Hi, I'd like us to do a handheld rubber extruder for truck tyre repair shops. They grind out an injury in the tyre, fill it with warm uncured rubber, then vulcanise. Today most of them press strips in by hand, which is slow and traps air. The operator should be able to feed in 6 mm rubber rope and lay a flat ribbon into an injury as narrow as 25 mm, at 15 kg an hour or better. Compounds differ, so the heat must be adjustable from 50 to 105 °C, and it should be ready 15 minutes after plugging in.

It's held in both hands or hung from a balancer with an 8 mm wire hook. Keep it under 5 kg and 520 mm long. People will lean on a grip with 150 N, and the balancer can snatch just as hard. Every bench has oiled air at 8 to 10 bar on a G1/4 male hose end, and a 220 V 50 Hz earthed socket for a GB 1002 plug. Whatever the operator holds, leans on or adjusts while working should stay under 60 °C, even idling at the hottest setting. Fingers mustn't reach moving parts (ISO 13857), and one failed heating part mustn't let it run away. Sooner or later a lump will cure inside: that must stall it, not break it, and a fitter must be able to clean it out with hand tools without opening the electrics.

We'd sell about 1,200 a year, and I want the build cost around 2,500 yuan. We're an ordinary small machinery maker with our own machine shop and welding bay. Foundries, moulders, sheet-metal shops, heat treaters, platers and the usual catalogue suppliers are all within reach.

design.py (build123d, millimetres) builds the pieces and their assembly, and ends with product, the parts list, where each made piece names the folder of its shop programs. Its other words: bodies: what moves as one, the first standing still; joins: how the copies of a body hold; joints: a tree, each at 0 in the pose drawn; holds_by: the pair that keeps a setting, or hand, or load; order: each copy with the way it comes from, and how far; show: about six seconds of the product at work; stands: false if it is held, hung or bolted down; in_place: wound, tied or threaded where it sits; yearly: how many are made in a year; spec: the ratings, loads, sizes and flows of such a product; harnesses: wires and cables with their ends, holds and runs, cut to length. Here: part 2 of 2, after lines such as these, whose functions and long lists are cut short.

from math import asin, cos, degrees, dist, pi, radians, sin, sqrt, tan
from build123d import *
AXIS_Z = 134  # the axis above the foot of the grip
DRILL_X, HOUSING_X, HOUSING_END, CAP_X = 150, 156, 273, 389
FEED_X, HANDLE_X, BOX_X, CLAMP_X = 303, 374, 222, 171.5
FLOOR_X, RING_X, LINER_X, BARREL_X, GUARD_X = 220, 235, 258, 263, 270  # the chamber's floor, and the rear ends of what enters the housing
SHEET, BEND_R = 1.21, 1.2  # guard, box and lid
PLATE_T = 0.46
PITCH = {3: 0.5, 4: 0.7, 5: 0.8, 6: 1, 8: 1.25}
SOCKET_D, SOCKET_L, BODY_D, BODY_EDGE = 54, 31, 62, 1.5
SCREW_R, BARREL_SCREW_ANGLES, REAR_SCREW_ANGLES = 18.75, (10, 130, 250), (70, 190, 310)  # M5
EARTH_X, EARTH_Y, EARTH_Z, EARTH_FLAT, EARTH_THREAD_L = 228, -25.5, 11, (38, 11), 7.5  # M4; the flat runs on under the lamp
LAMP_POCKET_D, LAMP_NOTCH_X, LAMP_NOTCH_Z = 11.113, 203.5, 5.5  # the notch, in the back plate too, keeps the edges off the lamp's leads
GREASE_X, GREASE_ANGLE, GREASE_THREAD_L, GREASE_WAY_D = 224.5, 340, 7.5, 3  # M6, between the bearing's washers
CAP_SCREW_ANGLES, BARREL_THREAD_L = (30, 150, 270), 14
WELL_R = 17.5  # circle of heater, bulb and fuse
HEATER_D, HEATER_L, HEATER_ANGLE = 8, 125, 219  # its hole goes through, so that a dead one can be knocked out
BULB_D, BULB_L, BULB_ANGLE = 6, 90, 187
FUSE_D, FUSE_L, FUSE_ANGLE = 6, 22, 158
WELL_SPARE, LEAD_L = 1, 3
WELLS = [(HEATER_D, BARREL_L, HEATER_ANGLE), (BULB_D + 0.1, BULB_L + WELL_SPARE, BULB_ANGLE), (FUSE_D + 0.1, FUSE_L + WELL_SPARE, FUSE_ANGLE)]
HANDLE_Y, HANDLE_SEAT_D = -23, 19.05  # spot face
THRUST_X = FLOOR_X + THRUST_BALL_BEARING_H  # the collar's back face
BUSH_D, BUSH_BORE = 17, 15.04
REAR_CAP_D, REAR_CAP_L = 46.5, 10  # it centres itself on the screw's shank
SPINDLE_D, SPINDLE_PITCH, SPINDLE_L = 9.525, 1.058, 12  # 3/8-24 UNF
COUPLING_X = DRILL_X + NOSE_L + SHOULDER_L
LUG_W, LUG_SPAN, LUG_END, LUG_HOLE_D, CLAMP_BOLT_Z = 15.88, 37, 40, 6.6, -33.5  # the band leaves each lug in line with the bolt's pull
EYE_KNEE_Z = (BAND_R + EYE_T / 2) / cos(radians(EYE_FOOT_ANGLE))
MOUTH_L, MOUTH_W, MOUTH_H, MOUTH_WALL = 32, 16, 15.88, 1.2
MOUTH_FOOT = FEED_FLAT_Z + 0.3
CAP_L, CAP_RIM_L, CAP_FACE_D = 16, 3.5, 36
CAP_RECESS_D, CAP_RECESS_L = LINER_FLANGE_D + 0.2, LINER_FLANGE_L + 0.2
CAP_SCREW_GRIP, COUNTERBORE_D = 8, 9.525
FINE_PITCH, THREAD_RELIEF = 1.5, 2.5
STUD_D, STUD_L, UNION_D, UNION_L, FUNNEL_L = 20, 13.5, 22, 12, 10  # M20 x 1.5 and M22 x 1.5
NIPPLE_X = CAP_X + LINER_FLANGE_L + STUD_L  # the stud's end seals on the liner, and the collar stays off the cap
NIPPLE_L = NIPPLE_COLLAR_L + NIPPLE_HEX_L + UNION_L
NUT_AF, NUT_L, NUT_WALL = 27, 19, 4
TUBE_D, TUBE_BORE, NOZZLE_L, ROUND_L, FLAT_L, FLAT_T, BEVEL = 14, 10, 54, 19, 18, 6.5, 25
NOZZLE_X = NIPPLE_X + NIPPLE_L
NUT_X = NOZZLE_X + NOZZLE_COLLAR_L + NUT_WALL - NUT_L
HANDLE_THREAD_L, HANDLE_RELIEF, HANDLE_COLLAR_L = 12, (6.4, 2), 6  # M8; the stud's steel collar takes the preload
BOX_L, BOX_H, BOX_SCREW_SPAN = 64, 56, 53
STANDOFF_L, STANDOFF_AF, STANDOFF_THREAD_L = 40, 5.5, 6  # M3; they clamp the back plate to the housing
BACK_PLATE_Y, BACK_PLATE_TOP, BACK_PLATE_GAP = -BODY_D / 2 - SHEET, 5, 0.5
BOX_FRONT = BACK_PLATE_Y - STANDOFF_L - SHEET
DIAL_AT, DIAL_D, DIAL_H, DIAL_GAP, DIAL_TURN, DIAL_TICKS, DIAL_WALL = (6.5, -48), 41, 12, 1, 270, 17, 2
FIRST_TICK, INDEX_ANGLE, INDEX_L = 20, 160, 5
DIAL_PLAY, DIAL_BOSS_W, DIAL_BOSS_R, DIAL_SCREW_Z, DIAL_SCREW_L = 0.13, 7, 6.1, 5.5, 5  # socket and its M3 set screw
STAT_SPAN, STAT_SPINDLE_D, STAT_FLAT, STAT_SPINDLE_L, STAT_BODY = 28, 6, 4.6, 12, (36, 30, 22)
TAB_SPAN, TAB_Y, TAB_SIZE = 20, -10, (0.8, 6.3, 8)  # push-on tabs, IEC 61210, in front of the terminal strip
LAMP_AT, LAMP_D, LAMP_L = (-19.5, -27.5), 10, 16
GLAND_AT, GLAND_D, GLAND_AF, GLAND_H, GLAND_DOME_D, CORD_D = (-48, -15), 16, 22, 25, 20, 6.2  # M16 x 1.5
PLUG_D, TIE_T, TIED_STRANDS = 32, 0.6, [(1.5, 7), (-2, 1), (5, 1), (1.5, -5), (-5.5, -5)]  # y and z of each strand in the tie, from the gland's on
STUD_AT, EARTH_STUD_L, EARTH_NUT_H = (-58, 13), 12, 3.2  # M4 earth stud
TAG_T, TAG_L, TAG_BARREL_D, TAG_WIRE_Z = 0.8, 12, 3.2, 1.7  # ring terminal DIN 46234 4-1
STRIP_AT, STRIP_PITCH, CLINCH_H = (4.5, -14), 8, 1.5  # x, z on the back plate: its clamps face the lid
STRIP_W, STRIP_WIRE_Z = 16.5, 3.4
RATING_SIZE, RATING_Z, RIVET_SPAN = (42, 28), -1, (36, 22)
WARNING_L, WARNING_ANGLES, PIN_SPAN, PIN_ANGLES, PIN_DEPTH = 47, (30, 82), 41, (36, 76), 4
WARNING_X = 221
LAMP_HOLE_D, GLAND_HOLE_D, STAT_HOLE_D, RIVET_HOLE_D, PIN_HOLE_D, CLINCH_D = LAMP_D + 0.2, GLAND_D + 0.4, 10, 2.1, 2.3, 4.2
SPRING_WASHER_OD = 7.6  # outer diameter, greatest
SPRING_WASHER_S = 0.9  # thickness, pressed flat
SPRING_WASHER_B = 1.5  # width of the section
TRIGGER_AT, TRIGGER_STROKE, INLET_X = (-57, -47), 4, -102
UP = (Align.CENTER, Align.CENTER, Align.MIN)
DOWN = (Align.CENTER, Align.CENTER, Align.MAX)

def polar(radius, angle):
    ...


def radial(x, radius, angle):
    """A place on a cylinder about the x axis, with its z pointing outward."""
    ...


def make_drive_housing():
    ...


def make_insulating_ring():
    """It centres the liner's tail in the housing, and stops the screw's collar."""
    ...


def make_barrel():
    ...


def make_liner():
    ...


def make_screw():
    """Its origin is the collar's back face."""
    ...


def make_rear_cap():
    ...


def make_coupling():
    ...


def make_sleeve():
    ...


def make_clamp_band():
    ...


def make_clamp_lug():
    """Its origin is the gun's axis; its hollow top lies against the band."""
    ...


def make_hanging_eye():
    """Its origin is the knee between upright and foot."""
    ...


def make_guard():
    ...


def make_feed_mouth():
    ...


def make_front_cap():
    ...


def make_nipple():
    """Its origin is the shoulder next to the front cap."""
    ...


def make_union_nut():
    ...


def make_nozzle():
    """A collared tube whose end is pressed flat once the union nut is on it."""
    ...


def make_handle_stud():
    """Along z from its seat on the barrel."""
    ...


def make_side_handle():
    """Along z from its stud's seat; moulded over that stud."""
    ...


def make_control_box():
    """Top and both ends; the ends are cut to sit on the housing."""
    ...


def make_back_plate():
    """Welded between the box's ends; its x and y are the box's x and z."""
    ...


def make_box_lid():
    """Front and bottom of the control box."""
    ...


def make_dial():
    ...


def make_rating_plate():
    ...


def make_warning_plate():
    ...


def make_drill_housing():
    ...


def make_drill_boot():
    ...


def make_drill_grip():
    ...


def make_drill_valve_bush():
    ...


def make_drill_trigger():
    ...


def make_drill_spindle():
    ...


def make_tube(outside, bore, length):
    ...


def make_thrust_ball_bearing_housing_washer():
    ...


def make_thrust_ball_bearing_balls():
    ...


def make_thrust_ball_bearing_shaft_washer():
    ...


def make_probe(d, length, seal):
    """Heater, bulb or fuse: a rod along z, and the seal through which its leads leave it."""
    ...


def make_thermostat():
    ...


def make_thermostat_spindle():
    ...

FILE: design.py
def make_lamp():
    with BuildPart() as lamp:
        Cylinder(6.8, 2, align=UP)
        chamfer(lamp.edges().sort_by(Axis.Z)[-1], 0.7)
        Cylinder(4.7, 2, align=UP, mode=Mode.SUBTRACT)
        Cylinder(LAMP_D / 2, LAMP_L, align=DOWN)
    return lamp.part


def make_lamp_lens():
    with BuildPart() as lens:
        Cylinder(4.71, 4, align=UP)
        fillet(lens.edges().sort_by(Axis.Z)[-1], 1.8)
    return lens.part


def make_nut(d, across, height):
    with BuildPart() as nut:
        with BuildSketch():
            RegularPolygon(across / 2, 6, major_radius=False)
            Circle(d / 2, mode=Mode.SUBTRACT)
        extrude(amount=height)
    return nut.part


def make_gland():
    with BuildPart() as gland:
        with BuildSketch(Plane.XZ) as section:
            Polygon((CORD_D / 2, -8), (GLAND_D / 2, -8), (GLAND_D / 2, 0), (GLAND_DOME_D / 2, 0), (GLAND_DOME_D / 2, GLAND_H), (CORD_D / 2, GLAND_H), align=None)
            fillet(section.vertices().group_by(Axis.Y)[-1].sort_by(Axis.X)[-1], 2.5)
        revolve(axis=Axis.Z)
        add(make_nut(GLAND_D, GLAND_AF, 6))
        with Locations((0, 0, 7.5)):
            add(make_nut(GLAND_D, GLAND_AF, 12))
        with BuildSketch(Plane.XY.offset(9)):  # flutes on the cap
            with PolarLocations(GLAND_AF / 2 + 1.5, 6, start_angle=30):
                Circle(3)
        extrude(amount=GLAND_H, mode=Mode.SUBTRACT)
    return gland.part


def make_standoff():
    with BuildPart() as standoff:
        with BuildSketch():
            RegularPolygon(STANDOFF_AF / 2, 6, major_radius=False, rotation=30)
        extrude(amount=STANDOFF_L)
        Cylinder(3 / 2, STANDOFF_THREAD_L, align=DOWN)
        with Locations((0, 0, STANDOFF_L)):
            Cylinder(3 / 2, STANDOFF_THREAD_L, align=DOWN, mode=Mode.SUBTRACT)
    return standoff.part


def make_grease_nipple():
    with BuildPart() as nipple:
        with BuildSketch(Plane.XZ):
            Polygon((1.25, -5.5), (3, -5.5), (3, 3), (2.45, 4.4), (2.45, 5.8), (6.5 / 2, 6.8), (6.5 / 2, 7.9), (1.6, 10.5), (0, 10.5), (0, 3), (1.25, 3), align=None)
        revolve(axis=Axis.Z)
        add(make_nut(5, 7, 3))
    return nipple.part


def make_terminal_strip():
    with BuildPart() as strip:
        Box(3 * STRIP_PITCH - 1, STRIP_W, 6.4, align=UP)
        with GridLocations(STRIP_PITCH, 9.6, 3, 2):
            Cylinder(2.8, 13, align=UP)
        with Locations((0, 0, 13)), GridLocations(STRIP_PITCH, 9.6, 3, 2):
            Hole(2, 2)
        with GridLocations(STRIP_PITCH, 0, 2, 1):
            Hole(2.7 / 2)
        with BuildSketch(Plane.XZ):
            with Locations((0, STRIP_WIRE_Z)), GridLocations(STRIP_PITCH, 0, 3, 1):
                Circle(1.4)
        extrude(amount=9, both=True, mode=Mode.SUBTRACT)
    return strip.part


def make_ring_terminal():
    with BuildPart() as terminal:
        with BuildSketch():
            with Locations((2, 0)):
                SlotOverall(12, 8)
            Circle(4.3 / 2, mode=Mode.SUBTRACT)
        extrude(amount=TAG_T)
        with BuildSketch(Plane.YZ.offset(TAG_L)):  # crimp barrel
            with Locations((0, TAG_WIRE_Z)):
                Circle(TAG_BARREL_D / 2)
        extrude(amount=-5)
    return terminal.part


def make_clinch_nut():
    with BuildPart() as nut:
        Cylinder(6.3 / 2, CLINCH_H, align=UP)
        Cylinder(CLINCH_D / 2, 0.9, align=DOWN)
        Hole(2.5 / 2)
    return nut.part


def make_spring_washer_washer():
    with BuildPart() as washer:
        Cylinder(SPRING_WASHER_OD / 2, SPRING_WASHER_S, align=(Align.CENTER, Align.CENTER, Align.MIN))
        Cylinder(SPRING_WASHER_OD / 2 - SPRING_WASHER_B, 3 * SPRING_WASHER_S, mode=Mode.SUBTRACT)
        with Locations(Location((SPRING_WASHER_OD / 2, 0, SPRING_WASHER_S / 2), (30, 0, 0))):  # the slanting split
            Box(SPRING_WASHER_OD / 2, 0.12 * SPRING_WASHER_B + 0.1, 4 * SPRING_WASHER_S, mode=Mode.SUBTRACT)
    return washer.part


def make_plug():
    """GB 1002 with a side entry: the cord comes along x, the pins point to +y."""
    with BuildPart() as plug:
        with BuildSketch(Plane.XZ.offset(-6)):
            Circle(PLUG_D / 2)
        extrude(amount=20)
        fillet(plug.edges().filter_by(GeomType.CIRCLE).sort_by(Axis.Y)[0], 6)
        for x, wide, thick in ((-8, 18, 12), (-28, 13, 12)):
            with BuildSketch(Plane.YZ.offset(x)):
                RectangleRounded(thick, wide, 5)
        loft()
        with Locations(Location((-28, 0, 0), (0, -90, 0))):
            Cylinder(4.4, 24, align=UP)
            with Locations(*[(0, 0, 3 + 4.5 * k) for k in range(5)]):
                Cylinder(5.6, 2.5)  # bend relief
        for length, places in ((21, [Location(polar(10.3, 0))]), (18, [Location(polar(7.9, a), a + 90) for a in (120, 240)])):  # earth pin, live and neutral
            with BuildSketch(Plane.XZ.offset(-6)):
                with Locations(*places):
                    Rectangle(6.4, 1.5)
            extrude(amount=-length)
    return plug.part


def make_cord_tie():
    """Laced round the five strands of the hank, which run along x."""
    with BuildPart() as tie:
        with BuildSketch(Plane.YZ), Locations(*TIED_STRANDS):
            Circle(CORD_D / 2 + TIE_T)
            Circle(CORD_D / 2, mode=Mode.SUBTRACT)
        extrude(amount=1.25, both=True)
    return tie.part


def make_cap_screw(d, length):
    head, key = {5: (8.5, 4), 6: (10, 5)}[d]
    with BuildPart() as screw:
        Cylinder(head / 2, d, align=UP)
        Cylinder(d / 2, length, align=DOWN)
        with BuildSketch(Plane.XY.offset(d)):
            RegularPolygon(key / 2, 6, major_radius=False)
        extrude(amount=-0.55 * d, mode=Mode.SUBTRACT)
    return screw.part


def make_pan_screw(d, length):
    head, height = {2.5: (5, 2.1), 3: (5.6, 2.4), 4: (8, 3.1)}[d]
    with BuildPart() as screw:
        Cylinder(head / 2, height, align=UP)
        fillet(screw.edges().sort_by(Axis.Z)[-1], 0.55 * height)
        Cylinder(d / 2, length, align=DOWN)
        with BuildSketch(Plane.XY.offset(height)):
            Rectangle(d, d / 5)
            Rectangle(d / 5, d)
        extrude(amount=-height / 2, mode=Mode.SUBTRACT)
    return screw.part


def make_set_screw(d, length):
    with BuildPart() as screw:
        Cylinder(d / 2, length, align=DOWN)
        chamfer(screw.edges().sort_by(Axis.Z)[0], 0.12 * d)
        with BuildSketch():
            RegularPolygon(d / 4, 6, major_radius=False)
        extrude(amount=-2, mode=Mode.SUBTRACT)
    return screw.part


def make_rivet(length, heads):
    with BuildPart() as rivet:
        with BuildSketch(Plane.XZ):
            with BuildLine():
                TangentArc((0, 1.2), (3.5 / 2, 0), tangent=(1, 0))
                Polyline((3.5 / 2, 0), (0, 0), (0, 1.2))
            make_face()
        revolve(axis=Axis.Z)
        if heads == 2:
            mirror(about=Plane.XY.offset(-length / 2))
        Cylinder(1, length, align=DOWN)
    return rivet.part


def at(x, y=0, z=0, turn=(0, 0, 0)):
    """A place measured from the gun's axis."""
    return Location((x, y, AXIS_Z + z), turn)


FORWARD, BACKWARD, OUTWARD = (0, 90, 0), (0, -90, 0), (90, 0, 0)  # where a piece's z points: +x, -x, -y
TOP, LEFT = BOX_H / 2, BOX_X - BOX_L / 2
DIAL_XY, LAMP_XY = (BOX_X + DIAL_AT[0], DIAL_AT[1]), (BOX_X + LAMP_AT[0], LAMP_AT[1])
STAT = at(*DIAL_XY, TOP - SHEET)
LAMP = at(*LAMP_XY, TOP)
STRIP = at(BOX_X + STRIP_AT[0], BACK_PLATE_Y - CLINCH_H, STRIP_AT[1], (90, 0, 90))  # it stands on its two clinch nuts
BOX_EARTH = at(LEFT + SHEET, *STUD_AT, (0, 90, 90))
CORD_EARTH = BOX_EARTH * Location((0, 0, TAG_T + SPRING_WASHER_S + EARTH_NUT_H), (0, 0, -30))  # under a nut of its own
HOUSING_EARTH = at(EARTH_X, EARTH_Y, EARTH_Z, (90, 0, 180))
HEATER, BULB, FUSE = [at(0) * Rot(angle - 90, 0, 0) * Location((BARREL_X + (depth - length) / 2, 0, WELL_R), (0, 90, 90)) for (_, depth, angle), length in zip(WELLS, (HEATER_L, BULB_L, FUSE_L))]
PLUG = Location((340, -86, 21.2), (0, 0, -8)) * Rot(-35, 0, 0)
TIE = Location((229, -63, 17), (0, 5, 0))

if __name__ == "__main__":
    lug, cap_screw, barrel_screw, ring = make_clamp_lug(), make_cap_screw(5, 20), make_cap_screw(5, 55), make_ring_terminal()
    lid_screw, short_screw, strip_screw = make_pan_screw(3, 6), make_pan_screw(4, 6), make_pan_screw(2.5, 10)
    standoff, clinch, washer = make_standoff(), make_clinch_nut(), make_spring_washer_washer()
    rivet, pin = make_rivet(SHEET + PLATE_T, 2), make_rivet(4, 1)
    valve = at(DRILL_X + TRIGGER_AT[0], 0, TRIGGER_AT[1], FORWARD)
    thrust = at(FLOOR_X, turn=FORWARD)
    rating = at(BOX_X, BOX_FRONT, RATING_Z, OUTWARD)
    assembly = Compound(children=[
        at(BARREL_X) * make_barrel(),  # Barrel-1
        at(LINER_X) * make_liner(),  # Liner-1
        at(RING_X) * make_insulating_ring(),  # Insulating ring-1
        at(HOUSING_X) * make_drive_housing(),  # Drive housing-1
        *[at(FLOOR_X, *polar(SCREW_R, a), BACKWARD) * barrel_screw for a in BARREL_SCREW_ANGLES],  # Barrel screw
        at(0) * radial(GREASE_X, BODY_D / 2, GREASE_ANGLE) * make_grease_nipple(),  # Grease nipple-1
        at(THRUST_X) * make_screw(),  # Screw-1
        thrust * make_thrust_ball_bearing_shaft_washer(),  # Thrust bearing shaft washer-1
        thrust * make_thrust_ball_bearing_balls(),  # Thrust bearing balls-1
        thrust * make_thrust_ball_bearing_housing_washer(),  # Thrust bearing housing washer-1
        at(FLOOR_X - REAR_CAP_L) * make_rear_cap(),  # Rear cap-1
        at(FLOOR_X - REAR_CAP_L, turn=FORWARD) * make_tube(BUSH_D + 0.04, BUSH_BORE, REAR_CAP_L),  # Bush-1
        *[at(FLOOR_X - REAR_CAP_L, *polar(SCREW_R, a), BACKWARD) * cap_screw for a in REAR_SCREW_ANGLES],  # Rear cap screw
        at(COUPLING_X) * make_coupling(),  # Coupling-1
        at(DRILL_X) * make_sleeve(),  # Sleeve-1
        at(CLAMP_X) * make_clamp_band(),  # Clamp band-1
        *[at(CLAMP_X, turn=(0, 0, turn)) * lug for turn in (0, 180)],  # Clamp lug
        at(CLAMP_X, 0, EYE_KNEE_Z) * make_hanging_eye(),  # Hanging eye-1
        at(CLAMP_X, LUG_SPAN / 2, CLAMP_BOLT_Z, (-90, 0, 0)) * make_cap_screw(6, 45),  # Clamp bolt-1
        at(CLAMP_X, -LUG_SPAN / 2, CLAMP_BOLT_Z, OUTWARD) * make_nut(6, 10, 5.2),  # Clamp nut-1
        at(GUARD_X) * make_guard(),  # Guard-1
        at(FEED_X, 0, MOUTH_FOOT) * make_feed_mouth(),  # Feed mouth-1
        at(CAP_X) * make_front_cap(),  # Front cap-1
        *[at(CAP_X + CAP_SCREW_GRIP, *polar(SCREW_R, a), FORWARD) * cap_screw for a in CAP_SCREW_ANGLES],  # Front cap screw
        at(NIPPLE_X, turn=(30, 0, 0)) * make_nipple(),  # Nipple-1
        at(NUT_X) * make_union_nut(),  # Union nut-1
        at(NOZZLE_X) * make_nozzle(),  # Nozzle-1
        at(HANDLE_X, HANDLE_Y, 0, OUTWARD) * make_side_handle(),  # Side handle-1
        at(HANDLE_X, HANDLE_Y, 0, OUTWARD) * make_handle_stud(),  # Handle stud-1
        at(WARNING_X) * make_warning_plate(),  # Warning plate-1
        *[at(WARNING_X) * radial(side * PIN_SPAN / 2, BODY_D / 2 + PLATE_T, a) * pin for side in (-1, 1) for a in PIN_ANGLES],  # Plate pin
        at(BOX_X) * make_control_box(),  # Control box-1
        at(BOX_X, -BODY_D / 2, 0, OUTWARD) * make_back_plate(),  # Back plate-1
        at(BOX_X) * make_box_lid(),  # Box lid-1
        *[at(BOX_X + side * BOX_SCREW_SPAN / 2, BOX_FRONT, 0, OUTWARD) * lid_screw for side in (-1, 1)],  # Box screw
        *[at(BOX_X + side * BOX_SCREW_SPAN / 2, BACK_PLATE_Y, 0, OUTWARD) * standoff for side in (-1, 1)],  # Box standoff
        rating * make_rating_plate(),  # Rating plate-1
        *[rating * Pos(0, 0, PLATE_T) * place * rivet for place in GridLocations(*RIVET_SPAN, 2, 2)],  # Plate rivet
        HEATER * make_probe(HEATER_D - 0.04, HEATER_L, 3.6),  # Heater-1
        BULB * make_probe(BULB_D, BULB_L, 2),  # Thermostat bulb-1
        FUSE * make_probe(FUSE_D, FUSE_L, 3.6),  # Thermal fuse-1
        STAT * make_thermostat(),  # Thermostat-1
        STAT * make_thermostat_spindle(),  # Thermostat spindle-1
        *[STAT * Pos(side * STAT_SPAN / 2, 0, SHEET) * short_screw for side in (-1, 1)],  # Thermostat screw
        at(*DIAL_XY, TOP + DIAL_GAP) * make_dial(),  # Dial-1
        at(*DIAL_XY, TOP + DIAL_GAP) * Location((0, STAT_FLAT - STAT_SPINDLE_D / 2 + DIAL_SCREW_L, DIAL_SCREW_Z), (-90, 0, 0)) * make_set_screw(3, DIAL_SCREW_L),  # Dial screw-1
        LAMP * make_lamp(),  # Lamp-1
        LAMP * make_lamp_lens(),  # Lamp lens-1
        LAMP * Pos(0, 0, -SHEET - 2) * make_nut(LAMP_D, 13, 2),  # Lamp nut-1
        at(LEFT, *GLAND_AT, (0, -90, 30)) * make_gland(),  # Cable gland-1
        at(LEFT + SHEET, *GLAND_AT, (0, 90, 30)) * make_nut(GLAND_D, 19, 3),  # Gland locknut-1
        STRIP * make_terminal_strip(),  # Terminal strip-1
        *[STRIP * Pos(side * STRIP_PITCH / 2, 0, 6.4) * strip_screw for side in (-1, 1)],  # Strip screw
        *[STRIP * Pos(side * STRIP_PITCH / 2, 0, -CLINCH_H) * clinch for side in (-1, 1)],  # Strip nut
        *[place * ring for place in (BOX_EARTH, HOUSING_EARTH, CORD_EARTH)],  # Earth terminal
        *[place * Pos(0, 0, TAG_T) * washer for place in (BOX_EARTH, HOUSING_EARTH, CORD_EARTH)],  # Earth washer
        at(LEFT, *STUD_AT, BACKWARD) * make_pan_screw(4, EARTH_STUD_L),  # Earth stud-1
        *[place * Pos(0, 0, TAG_T + SPRING_WASHER_S) * make_nut(4, 7, EARTH_NUT_H) for place in (BOX_EARTH, CORD_EARTH)],  # Earth nut
        HOUSING_EARTH * Pos(0, 0, TAG_T + SPRING_WASHER_S) * make_pan_screw(4, 8),  # Earth screw-1
        PLUG * make_plug(),  # Mains plug-1
        TIE * make_cord_tie(),  # Cord tie-1
        at(DRILL_X) * make_drill_housing(),  # Air drill housing-1
        at(DRILL_X) * make_drill_boot(),  # Air drill boot-1
        at(DRILL_X) * make_drill_grip(),  # Air drill grip-1
        valve * make_drill_valve_bush(),  # Air drill valve bush-1
        valve * make_drill_trigger(),  # Air drill trigger-1
        at(COUPLING_X, turn=FORWARD) * make_drill_spindle(),  # Air drill spindle-1
    ])


def made(name, material, finish, **more):
    return {name: {"folder": name.lower().replace(" ", "_"), "material": material, "finish": finish, **more}}


def bought(name, sold_as, material, finish, grams, **more):
    return {name: {"bought": sold_as, "material": material, "finish": finish, "grams": grams, **more}}


def thread(male, d, pitch, start, end):
    return {"male": male, "d": d, "pitch": pitch, "from": start, "to": end}


def spot(place, *offset):
    return list((place * Pos(*offset)).position)


def inside(*points):
    return [[x, y, AXIS_Z + z] for x, y, z in points]


def end(copy, by, place, offset, out, **more):
    """A wire's end on a copy; offset and out are in the copy's own axes."""
    return {"on": copy, "by": by, "at": spot(place, *offset), "out": spot(Rot(*place.orientation), *out), **more}


def lead(probe, back, out):
    """From a probe's end, up its notch in the ring and into the window."""
    return [spot(probe, 0, 0, -back), spot(probe, 0, out, -back)]


def pole(number, side, **more):
    """A ferrule in a clamp of the terminal strip."""
    return end("Terminal strip-1", "ferrule", STRIP, (number * STRIP_PITCH, side * STRIP_W / 2, STRIP_WIRE_Z), (0, side, 0), **more)


def before(number, side, off):
    """A point in line with a clamp of the terminal strip."""
    return spot(STRIP, number * STRIP_PITCH, side * (STRIP_W / 2 + off), STRIP_WIRE_Z)


def tab(side, **more):
    """A fully insulated push-on sleeve on the thermostat."""
    return end("Thermostat-1", "spade 6.3", STAT, (side * TAB_SPAN / 2, TAB_Y, -STAT_BODY[2] - TAB_SIZE[2]), BELOW, **more)


def earth(screw, terminal, place, **more):
    return end(screw, "ring M4", place, (TAG_L, 0, TAG_WIRE_Z), FRONT, drawn=terminal, **more)


def hold(point, along, **more):
    return {"at": inside(point)[0], "along": along, **more}


def dressed(start, length, corners, finish, **more):
    """A run that the fitter bends to shape."""
    return {"via": [start, length, *corners, finish], "dressed": True, **more}


def put(way, travel, *copies):
    return {"put": list(copies), "from": way, "travel": travel}


def copies(name, count):
    return [f"{name}-{k + 1}" for k in range(count)]


RED, BLACK = "#a8161c paint", "black plastic"
DRILL = "pistol air drill 13 mm without chuck, not reversible, 370 W, 800 rpm, 16 N m, 12 bar, spindle 3/8-24"
THRUST = "thrust ball bearing 51102, 15 x 28 x 9"
THERMOSTAT = "compact capillary thermostat 40-120 C, 250 V 16 A, tabs 6.3, bulb 6 x 90 on 0.22 m of tube"
PILOT = "short panel indicator lamp 10 mm, neon, 230 V AC, green, with PTFE leads 0.5 mm2"
DRILL_COPIES = [f"Air drill {name}-1" for name in ("housing", "boot", "grip", "valve bush", "trigger", "spindle")]
FRONT, BACK, SIDE, ABOVE, BELOW = [1, 0, 0], [-1, 0, 0], [0, -1, 0], [0, 0, 1], [0, 0, -1]

# Wiring
HEATER_AMPS, LAMP_AMPS = 1.6, 0.002
LIVE, NEUTRAL, HEAT, GLAND_SIDE, WINDOW_SIDE = -1, 0, 1, 1, -1  # the strip's poles from below, and its two rows of clamps
POST_X, TAB_X = BOX_X + BOX_SCREW_SPAN / 2, DIAL_XY[0] - TAB_SPAN / 2  # the standoff that takes the ties, and the thermostat's switched tab
LOOM_X, LOOM_Z = POST_X - 4.8, -1  # the leads run along that standoff
IN_BOX = {"after": "Earth nut-1", "fitted_in_place": True}  # crimped on once the leads are through the window and the box is on
CAPILLARY = {  # the thermostat's own tube, sleeved: its spare turn lies between thermostat and box, away from the terminals
    "name": "Capillary", "after": "Thermostat bulb-1",
    "ends": {"bulb": end("Thermostat bulb-1", "lead", BULB, (0, 0, -LEAD_L), BELOW), "thermostat": end("Thermostat-1", "lead", STAT, (7, -STAT_BODY[1] / 2, -STAT_BODY[2] / 2), SIDE)},
    "holds": {"tie": hold((POST_X + 1, -59, 4.5), [0, 1, 0], tie="Box standoff-2", after="Box standoff-2")},
    "runs": [{"via": ["bulb", 120, spot(BULB, 0, 0, -17), *lead(BULB, 25, 10), *inside((238, -31, 4), (238, -29, 14), (245, -27, 21), (251, -36, 22), (250, -58, 21), (250, -68, 13)),
                      "tie", 86, *inside((250, -40, 5), (250, -33, 11), (249, -40, 17), (248.5, -62, 17), (242, -70, 17)), "thermostat"], "cover": "white sleeve"}],
    "cables": [{"kind": "copper capillary tube 1.5x0.5", "d": 1.5, "from": "bulb", "to": "thermostat"}],
}
EARTH_BOND = {  # the three barrel screws carry it on to the barrel, the standoffs and their screws to the lid
    "name": "Earth bond", "after": "Earth nut-1",
    "ends": {"housing": earth("Earth screw-1", "Earth terminal-2", HOUSING_EARTH), "stud": earth("Earth stud-1", "Earth terminal-1", BOX_EARTH)},
    "runs": [["housing", 52, *inside((210, -30, 11), (207.5, -38, 14), (204, -42, 20), (198, -37, 21), (193.5, -39, 15)), "stud"]],
    "wires": [["PE", "stud.1", "housing.1", "0.75 mm2 green-yellow silicone"]],
}
HEATING = {  # the sleeves are silicone-coated glass braid; two leads in one clamp share a twin ferrule
    "name": "Heating", "after": "Heater-1",
    "ends": {"heater": end("Heater-1", "lead", HEATER, (0, 0, -LEAD_L), BELOW), "fuse": end("Thermal fuse-1", "lead", FUSE, (0, 0, -LEAD_L), BELOW),
             "lamp": end("Lamp-1", "lead", LAMP, (0, 0, -LAMP_L), BELOW), "stat in": tab(1, **IN_BOX), "stat out": tab(-1, **IN_BOX),
             "L": pole(LIVE, WINDOW_SIDE, **IN_BOX), "N": pole(NEUTRAL, WINDOW_SIDE, **IN_BOX),
             "H": pole(HEAT, WINDOW_SIDE, **IN_BOX), "H lamp": pole(HEAT, GLAND_SIDE, **IN_BOX)},
    "holds": {"join": hold((LOOM_X, -45, LOOM_Z), SIDE), "tie": hold((LOOM_X, -52, LOOM_Z), SIDE, tie="Box standoff-2", after="Earth nut-1"),
              "fork": hold((LAMP_NOTCH_X, -38, 0), BELOW)},
    "runs": [dressed("heater", 60, lead(HEATER, 24, 12) + inside((242, -32, -3.5)), "join", cover="red sleeve"),
             dressed("fuse", 52, lead(FUSE, 24, 9) + inside((242, -32, 2)), "join", cover="red sleeve"),
             {"via": ["join", 7, "tie"], "cover": "red sleeve"},
             dressed("tie", 43, [*inside((LOOM_X, -59, LOOM_Z), (249, -59, -9)), before(HEAT, WINDOW_SIDE, 14)], "H"),
             dressed("tie", 56, [*inside((LOOM_X, -65, LOOM_Z), (245, -65, -14)), before(NEUTRAL, WINDOW_SIDE, 12)], "N"),
             dressed("tie", 70, inside((LOOM_X, -67, LOOM_Z), (TAB_X, -67, LOOM_Z), (TAB_X, -67, -22), (TAB_X, -58, -22)), "stat out"),
             ["L", 35, *inside((246, -44, -22), (242, -55, -22)), "stat in"],
             {"via": ["lamp", 18, "fork"], "cover": "red sleeve"},
             ["fork", 13, "H lamp"],
             ["fork", 51, *inside((209, -41, -4), (218, -40, 0), (234, -38, 0)), "join"]],
    "wires": [["L", "L.1", "stat in.1", "0.75 mm2 brown silicone", HEATER_AMPS],
              ["L switched", "stat out.1", "fuse.1", "0.5 mm2 brown PTFE", HEATER_AMPS],
              ["L heater", "fuse.2", "H.1", "0.5 mm2 brown PTFE", HEATER_AMPS],
              ["L heater", "H.1", "heater.1", "0.5 mm2 white PTFE", HEATER_AMPS],
              ["N", "heater.2", "N.1", "0.5 mm2 white PTFE", HEATER_AMPS],
              ["L heater", "H lamp.1", "lamp.1", "0.5 mm2 black PTFE", LAMP_AMPS],  # the lamp lies across the heater
              ["N", "lamp.2", "N.1", "0.5 mm2 blue PTFE", LAMP_AMPS]],
}
MAINS_CORD = {  # it has its two clamps to itself; the earth core has the most slack, so it is the last to part if the cord is torn out
    "name": "Mains cord", "after": "Earth nut-2",
    "ends": {"plug": end("Mains plug-1", "mould", PLUG, (-52, 0, 0), BACK), "sheath": hold((LEFT + 9, *GLAND_AT), FRONT, by="strip"),
             "L": pole(LIVE, GLAND_SIDE), "N": pole(NEUTRAL, GLAND_SIDE), "PE": earth("Earth stud-1", "Earth terminal-3", CORD_EARTH, fitted_in_place=True)},
    "holds": {"gland": hold((LEFT - 20, *GLAND_AT), FRONT, by="Cable gland-1"),
              **{f"hank {k + 1}": {"by": "Cord tie-1", "at": spot(TIE, 0, *strand), "along": list(TIE.x_axis.direction), "after": "Cord tie-1"} for k, strand in enumerate(TIED_STRANDS)}},
    "runs": [["sheath", 29, "gland", 240, [125, -62, 105], [108, -72, 72], [150, -68, 40],
              "hank 1", 292, [315, -22, 10], [356, -42, 12], [315, -66, 8],
              "hank 2", 365, [140, -84, 23], [80, -36, 45], [140, 2, 23],
              "hank 3", 260, [300, -34, 12], [338, -54, 8], [300, -80, 6],
              "hank 4", 290, [140, -22, 14], [101, -48, 6], [140, -74, 14],
              "hank 5", 63, "plug"],
             dressed("sheath", 22, [*inside((206, *GLAND_AT)), before(LIVE, GLAND_SIDE, 12)], "L"),
             dressed("sheath", 20, [*inside((204.5, *GLAND_AT)), before(NEUTRAL, GLAND_SIDE, 11)], "N"),
             ["sheath", 55, *inside((208, -54, -13), (209, -58, -5), (206, -50, 0), (203, -42, 2), (198.5, -43, 5)), "PE"]],
    "cables": [{"kind": "3x0.75 rubber cable H05RN-F", "d": CORD_D, "from": "plug", "to": "sheath",
                "cores": [["L", "L", "1", "brown", HEATER_AMPS], ["N", "N", "2", "blue", HEATER_AMPS], ["PE", "E", "3", "green-yellow"]]}],
    "wires": [["L", "sheath.1", "L.1", "0.75 mm2 brown", HEATER_AMPS], ["N", "sheath.2", "N.1", "0.75 mm2 blue", HEATER_AMPS], ["PE", "sheath.3", "PE.1", "0.75 mm2 green-yellow"]],
}

product = {
    "name": "Handheld rubber extruder for tyre repair",
    "yearly": 1200,
    "pieces": {
        **made("Drive housing", "aluminium 6061-T6", "aluminium"),
        **made("Insulating ring", "GPO-3 laminate", "#9c3a2c plastic"),
        **made("Barrel", "aluminium 6061-T6", "aluminium"),
        **made("Liner", "nitriding steel 41CrAlMo7", "ground steel"),
        **made("Screw", "nitriding steel 31CrMoV9", "ground steel"),
        **made("Rear cap", "free-cutting steel 11SMnPb30", "zinc steel"),
        **made("Coupling", "alloy steel 42CrMo4", "blackened steel"),
        **made("Sleeve", "free-cutting steel 11SMnPb30", "zinc steel"),
        **made("Clamp band", "stainless steel 304", "chrome"),  # band, lugs and eye are polished to a mirror, not plated
        **made("Clamp lug", "stainless steel 304", "chrome"),
        **made("Hanging eye", "stainless steel 304", "chrome"),
        **made("Guard", "steel DC01", RED),
        **made("Feed mouth", "mild steel S235", RED),
        **made("Front cap", "mild steel S235", RED, threads=[thread(False, STUD_D, FINE_PITCH, [CAP_RECESS_L, 0, 0], [CAP_L, 0, 0])]),
        **made("Nipple", "free-cutting steel 11SMnPb30", "nickel", threads=[thread(True, STUD_D, FINE_PITCH, [-STUD_L, 0, 0], [-THREAD_RELIEF, 0, 0]),
                                                                           thread(True, UNION_D, FINE_PITCH, [NIPPLE_L - UNION_L + THREAD_RELIEF, 0, 0], [NIPPLE_L, 0, 0])]),
        **made("Union nut", "free-cutting steel 11SMnPb30", "nickel", threads=[thread(False, UNION_D, FINE_PITCH, [0, 0, 0], [NUT_L - NUT_WALL - 3, 0, 0])]),
        **made("Nozzle", "stainless steel 304", "stainless steel 304", set=True),
        **made("Side handle", "PA6-GF30", BLACK),
        **made("Handle stud", "alloy steel 42CrMo4", "blackened steel", threads=[thread(True, 8, PITCH[8], [0, 0, -HANDLE_THREAD_L], [0, 0, -HANDLE_RELIEF[1]])]),
        **made("Control box", "steel DC01", RED),
        **made("Back plate", "steel DC01", RED),
        **made("Box lid", "steel DC01", RED),
        **made("Dial", "PA6-GF30", BLACK),
        **made("Rating plate", "aluminium 5052-H32", "#3a3b3e paint"),
        **made("Warning plate", "aluminium 5052-H32", "#3a3b3e paint"),
        **bought("Air drill housing", DRILL, "aluminium", "#c4c5c7 paint", 1180, threads=[thread(False, 13.16, 1.337, [INLET_X, 0, -AXIS_Z], [INLET_X, 0, 13 - AXIS_Z])]),
        **bought("Air drill boot", DRILL, "TPE", "#961820 plastic", 45),
        **bought("Air drill grip", DRILL, "PA6", "#565c63 plastic", 150),
        **bought("Air drill valve bush", DRILL, "brass", "brass", 12),
        **bought("Air drill trigger", DRILL, "PA6", BLACK, 3),
        **bought("Air drill spindle", DRILL, "steel", "blackened steel", 25, threads=[thread(True, SPINDLE_D, SPINDLE_PITCH, [0, 0, 0], [0, 0, SPINDLE_L])]),
        **bought("Thrust bearing housing washer", THRUST, "bearing steel 100Cr6", "ground steel", 8.9),
        **bought("Thrust bearing balls", THRUST, "bearing steel 100Cr6 balls in a pressed steel cage", "bright steel", 6),
        **bought("Thrust bearing shaft washer", THRUST, "bearing steel 100Cr6", "ground steel", 9.1),
        **bought("Bush", "wrapped composite bush 15 x 17 x 10", "bronze", "bronze", 4),
        **bought("Heater", "cartridge heater 8 x 125, 220 V 350 W, with swaged-in PTFE leads 0.5 mm2", "stainless steel 304", "stainless steel 304", 29),
        **bought("Thermal fuse", "thermal fuse 167 C, 250 V 10 A, in an insulating capsule 6 x 22, with PTFE leads 0.5 mm2", "ceramic", "white ceramic", 3),

        **bought("Thermostat", THERMOSTAT, "ceramic", "white ceramic", 50, threads=[thread(False, 4, 0.7, [x, 0, 0], [x, 0, -7]) for x in (-STAT_SPAN / 2, STAT_SPAN / 2)]),
        **bought("Thermostat spindle", THERMOSTAT, "steel", "zinc steel", 4),
        **bought("Thermostat bulb", THERMOSTAT, "copper", "copper", 15),
        **bought("Lamp", PILOT, "brass", "nickel", 7, threads=[thread(True, LAMP_D, 0.75, [0, 0, 0], [0, 0, -LAMP_L])]),
        **bought("Lamp lens", PILOT, "PC", "#1d7a45 plastic", 0.2),
        **bought("Lamp nut", PILOT, "brass", "nickel", 1, threads=[thread(False, LAMP_D, 0.75, [0, 0, 0], [0, 0, 2])]),
        **bought("Cable gland", "black nylon cord gland M16 x 1.5, for 4.5 to 10 mm, 22 across flats", "PA6", BLACK, 8, threads=[thread(True, GLAND_D, 1.5, [0, 0, 0], [0, 0, -8])]),
        **bought("Gland locknut", "brass locknut M16 x 1.5, 19 across flats", "brass", "nickel", 3, threads=[thread(False, GLAND_D, 1.5, [0, 0, 0], [0, 0, 3])]),
        **bought("Terminal strip", "terminal strip, 3 poles, 2.5 mm2, 450 V, 24 A", "PA6", "white plastic", 7),
        **bought("Earth terminal", "bare crimp ring terminal 0.5-1 mm2, M4, DIN 46234", "copper", "tin", 0.6),
        **bought("Earth washer", "spring lock washer M4, DIN 127 B, 4.1 x 7.6 x 0.9", "zinc steel", "zinc steel", 0.186),
        **bought("Box standoff", "male-female hexagon standoff M3 x 40 + 6, 5.5 across flats, brass", "brass", "nickel", 8.9,
                 threads=[thread(True, 3, 0.5, [0, 0, 0], [0, 0, -STANDOFF_THREAD_L]), thread(False, 3, 0.5, [0, 0, STANDOFF_L], [0, 0, STANDOFF_L - STANDOFF_THREAD_L])]),
        **bought("Grease nipple", "straight grease nipple with a taper thread M6 x 1", "steel", "zinc steel", 3.1, threads=[thread(True, 6, 1, [0, 0, 0], [0, 0, -5.5])]),
        **bought("Cord tie", "twist tie 150 long, wire in a PVC strip", "PVC", BLACK, 0.4),
        **bought("Mains plug", "angled three-pin mains plug GB 1002, 250 V 10 A, on 1.5 m of rubber cord H05RN-F 3 x 0.75 mm2", "PVC", BLACK, 150),
        **bought("Plate pin", "grooved pin 2 x 4, round head, steel, ISO 8746", "mild steel", "zinc steel", 0.2),
        "Plate rivet": {"bought": f"RIVET 2x{SHEET + PLATE_T:.2f}"},
        "Barrel screw": {"bought": "ISO4762 M5x55", "material": "stainless steel 304", "finish": "stainless steel 304"},  # A2-70, which carries a third of the heat
        "Rear cap screw": {"bought": "ISO4762 M5x20"},
        "Front cap screw": {"bought": "ISO4762 M5x20"},
        "Clamp bolt": {"bought": "ISO4762 M6x45"},
        "Clamp nut": {"bought": "ISO4032 M6"},
        "Box screw": {"bought": "ISO7045 M3x6"},
        "Dial screw": {"bought": f"ISO4026 M3x{DIAL_SCREW_L}"},
        "Thermostat screw": {"bought": "ISO7045 M4x6"},
        "Strip screw": {"bought": "ISO7045 M2.5x10"},
        "Strip nut": {"bought": "CLINCH M2.5"},
        "Earth stud": {"bought": f"ISO7045 M4x{EARTH_STUD_L}"},
        "Earth screw": {"bought": "ISO7045 M4x8"},
        "Earth nut": {"bought": "ISO4032 M4"},
    },
    "bodies": {
        "frame": ["Barrel-1"],
        "screw": ["Screw-1", "Coupling-1", "Air drill spindle-1", "Thrust bearing shaft washer-1"],  # the tang has 0.18 of play in the coupling's slot
        "cage": ["Thrust bearing balls-1"],
        "trigger": ["Air drill trigger-1"],
        "dial": ["Dial-1", "Dial screw-1", "Thermostat spindle-1"],
    },
    "joins": [
        ["Liner-1", "Barrel-1", "press"],  # out of liquid nitrogen into the barrel at 170 C, with 0.05 to spare; the nipple bears on its flange
        ["Bush-1", "Rear cap-1", "press"],
        *[[nut, "Back plate-1", "press"] for nut in copies("Strip nut", 2)],
        *[[pin, "Drive housing-1", "press"] for pin in copies("Plate pin", 4)],
        *[[piece, "Clamp band-1", "weld"] for piece in ("Clamp lug-1", "Clamp lug-2", "Hanging eye-1")],  # TIG; the lugs with a 2.5 fillet
        ["Feed mouth-1", "Guard-1", "weld"], ["Front cap-1", "Guard-1", "weld"], ["Back plate-1", "Control box-1", "weld"],  # TIG, each in a jig
        ["Clamp band-1", "Drive housing-1", "clamp"], ["Drive housing-1", "Sleeve-1", "clamp"], ["Sleeve-1", "Air drill housing-1", "clamp"],  # one bolt closes band, slit socket and slit sleeve
        ["Side handle-1", "Handle stud-1", "overmould"], ["Thrust bearing shaft washer-1", "Screw-1", "press"],
        ["Air drill boot-1", "Air drill housing-1", "press"], ["Air drill grip-1", "Air drill housing-1", "press"],  # as sold, the boot is stretched on and the inlet tube clamps the grip
        ["Air drill valve bush-1", "Air drill housing-1", "press"], ["Lamp lens-1", "Lamp-1", "press"],  # both come fixed in their units
    ],
    "joints": [
        {"name": "screw", "type": "hinge", "on": "frame", "moves": "screw", "at": [THRUST_X, 0, AXIS_Z], "axis": FRONT},
        {"name": "cage", "type": "hinge", "on": "frame", "moves": "cage", "at": [THRUST_X, 0, AXIS_Z], "axis": FRONT},
        {"name": "trigger", "type": "slide", "on": "frame", "moves": "trigger", "at": [DRILL_X + TRIGGER_AT[0], 0, AXIS_Z + TRIGGER_AT[1]], "axis": BACK, "range": [0, TRIGGER_STROKE]},  # the drill's valve stops and returns it
        {"name": "dial", "type": "hinge", "on": "frame", "moves": "dial", "at": spot(STAT, 0, 0, 0), "axis": ABOVE, "range": [INDEX_ANGLE - FIRST_TICK - DIAL_TURN, INDEX_ANGLE - FIRST_TICK], "holds_by": ["Thermostat spindle-1", "Thermostat-1"]},  # 120 to 40 C; stops and friction are the thermostat's
    ],
    "harnesses": [CAPILLARY, EARTH_BOND, HEATING, MAINS_CORD],
    "order": [  # the barrel screws, the standoffs and the clamp nut go in with thread locker; neutral-cure silicone seals box, lid, thermostat and window
        {"group": "box", "steps": [  # built first, as the bulb hangs on its thermostat
            {"put": ["Control box-1"]},
            put(SIDE, 45, "Back plate-1"),
            put(SIDE, 5, *copies("Strip nut", 2)),
            put(BACK, 12, "Cable gland-1"),
            put(FRONT, 12, "Gland locknut-1"),
            put(ABOVE, 25, "Lamp-1", "Lamp lens-1"),
            {"put": ["Lamp nut-1"], "path": [[0, 0, -18], [0, -50, 0]]},
            {"put": ["Thermostat-1", "Thermostat spindle-1"], "path": [[0, -1.5, 0], [0, 0, -70]]},
            put(ABOVE, 10, *copies("Thermostat screw", 2)),
            {"put": ["Terminal strip-1"], "path": [[0, -3, 0], [0, 0, -30]]},
            put(SIDE, 15, *copies("Strip screw", 2)),
            put(ABOVE, 15, "Dial-1"),
            put([0, 1, 0], 22, "Dial screw-1"),
        ]},
        {"put": ["Barrel-1"]},
        put(FRONT, 140, "Liner-1"),
        put(BACK, 135, "Heater-1", "Thermostat bulb-1", "Thermal fuse-1"),  # in heat-conducting paste; the bulb is threaded through the housing's window first
        put(BACK, 15, "Insulating ring-1"),
        {"group": "housing", "steps": [
            {"put": ["Drive housing-1"]},
            put([0, *polar(1, sum(WARNING_ANGLES) / 2)], 20, "Warning plate-1"),
            *[put([0, *polar(1, a)], 10, pin) for pin, a in zip(copies("Plate pin", 4), 2 * PIN_ANGLES)],
            put([0, *polar(1, GREASE_ANGLE)], 10, "Grease nipple-1"),
        ]},
        put(BACK, 45, "@housing"),  # the leads are drawn out through the window as it goes on
        put(BACK, 125, *copies("Barrel screw", 3)),
        put(SIDE, 15, "Earth terminal-2"),
        put(SIDE, 15, "Earth washer-2"),
        put(SIDE, 15, "Earth screw-1"),
        put(SIDE, 40, "@box"),
        put(SIDE, 50, *copies("Box standoff", 2)),
        put(BACK, 15, "Earth stud-1"),
        *[{"put": [piece], "path": [[12, 0, 0], [0, -35, 0]]} for piece in ("Earth terminal-1", "Earth washer-1", "Earth nut-1")],  # then strip and thermostat are wired, from the open front and bottom
        {"group": "screw", "steps": [{"put": ["Screw-1"]}, put(BACK, 35, "Thrust bearing shaft washer-1", "Thrust bearing balls-1", "Thrust bearing housing washer-1")]},  # packed with lithium complex grease
        put(BACK, 250, "@screw"),
        {"group": "rear cap", "steps": [{"put": ["Rear cap-1"]}, put(BACK, 15, "Bush-1")]},
        put(BACK, 70, "@rear cap"),
        put(BACK, 80, *copies("Rear cap screw", 3)),
        {"group": "guard", "steps": [{"put": ["Guard-1"]}, put(ABOVE, 20, "Feed mouth-1"), put(FRONT, 10, "Front cap-1")]},
        put(FRONT, 135, "@guard"),
        put(FRONT, 25, *copies("Front cap screw", 3)),
        put(FRONT, 20, "Nipple-1"),
        {"group": "nozzle", "steps": [{"put": ["Nozzle-1"]}, put(FRONT, 70, "Union nut-1")]},  # while the tip is still round
        put(FRONT, 20, "@nozzle"),
        {"group": "clamp", "steps": [{"put": ["Clamp band-1"]}, put(BELOW, 20, *copies("Clamp lug", 2)), put(ABOVE, 15, "Hanging eye-1")]},
        put(BACK, 35, "@clamp"),
        put(BACK, 35, "Sleeve-1"),
        {"group": "drive", "steps": [{"put": DRILL_COPIES}, put(FRONT, 20, "Coupling-1")]},
        put(BACK, 70, "@drive"),
        put([0, 1, 0], 50, "Clamp bolt-1"),
        put(SIDE, 15, "Clamp nut-1"),
        put(ABOVE, 30, "Mains plug-1"),  # it comes moulded on the cord, whose free end goes in through the gland
        *[{"put": [piece], "path": [[8, 0, 0], [0, -35, 0]]} for piece in ("Earth terminal-3", "Earth washer-3", "Earth nut-2")],
        {"group": "lid", "steps": [{"put": ["Box lid-1"]}, put(SIDE, 10, "Rating plate-1"), put(SIDE, 10, *copies("Plate rivet", 4))]},
        put(SIDE, 65, "@lid"),
        put(SIDE, 10, *copies("Box screw", 2)),
        {"group": "handle", "steps": [{"put": ["Handle stud-1"]}, put(SIDE, 30, "Side handle-1")]},  # moulded round the stud, not pushed on
        put(SIDE, 25, "@handle"),
        {"put": ["Cord tie-1"], "in_place": "tied"},
    ],
    "show": [
        {"move": {"dial": -40}, "seconds": 1.2},
        {"light": True, "seconds": 0.8},
        {"move": {"trigger": TRIGGER_STROKE}, "seconds": 0.4},
        {"move": {"screw": 1800, "cage": 900}, "seconds": 3.2, "steady": True},
        {"move": {"trigger": 0}, "seconds": 0.4},
    ],
    "stands": False,
    "spec": {
        "size": [470, None, None], "grams": 4500, "volts": 220, "watts": 350,  # 4500 is the most that it may weigh
        "hot": {"Heater-1": 200, "Barrel-1": 120},
        "mates": [["Air drill housing-1", "G1/4 port", [DRILL_X + INLET_X, 0, 0], BELOW]],
        # 0.68 cm3 a turn, less 30% back flow, gives 18 kg/h at 550 rpm and 5 N m; 16 N m is the drill stalled
        "flows": [{"of": "uncured rubber", "in": [FEED_X, 0, AXIS_Z + MOUTH_FOOT + MOUTH_H - 2], "out": [NOZZLE_X + NOZZLE_L - 5, 0, AXIS_Z], "bore": 2}],
        "loads": [{"joint": "screw", "newton_metres": 16}, {"on": "Screw-1", "newtons": 2000, "way": BACK}, {"in": "Nipple-1", "bar": 100},
                  {"on": "Side handle-1", "newtons": 150, "way": FRONT}, {"on": "Hanging eye-1", "newtons": 150, "way": ABOVE}],
    },
}
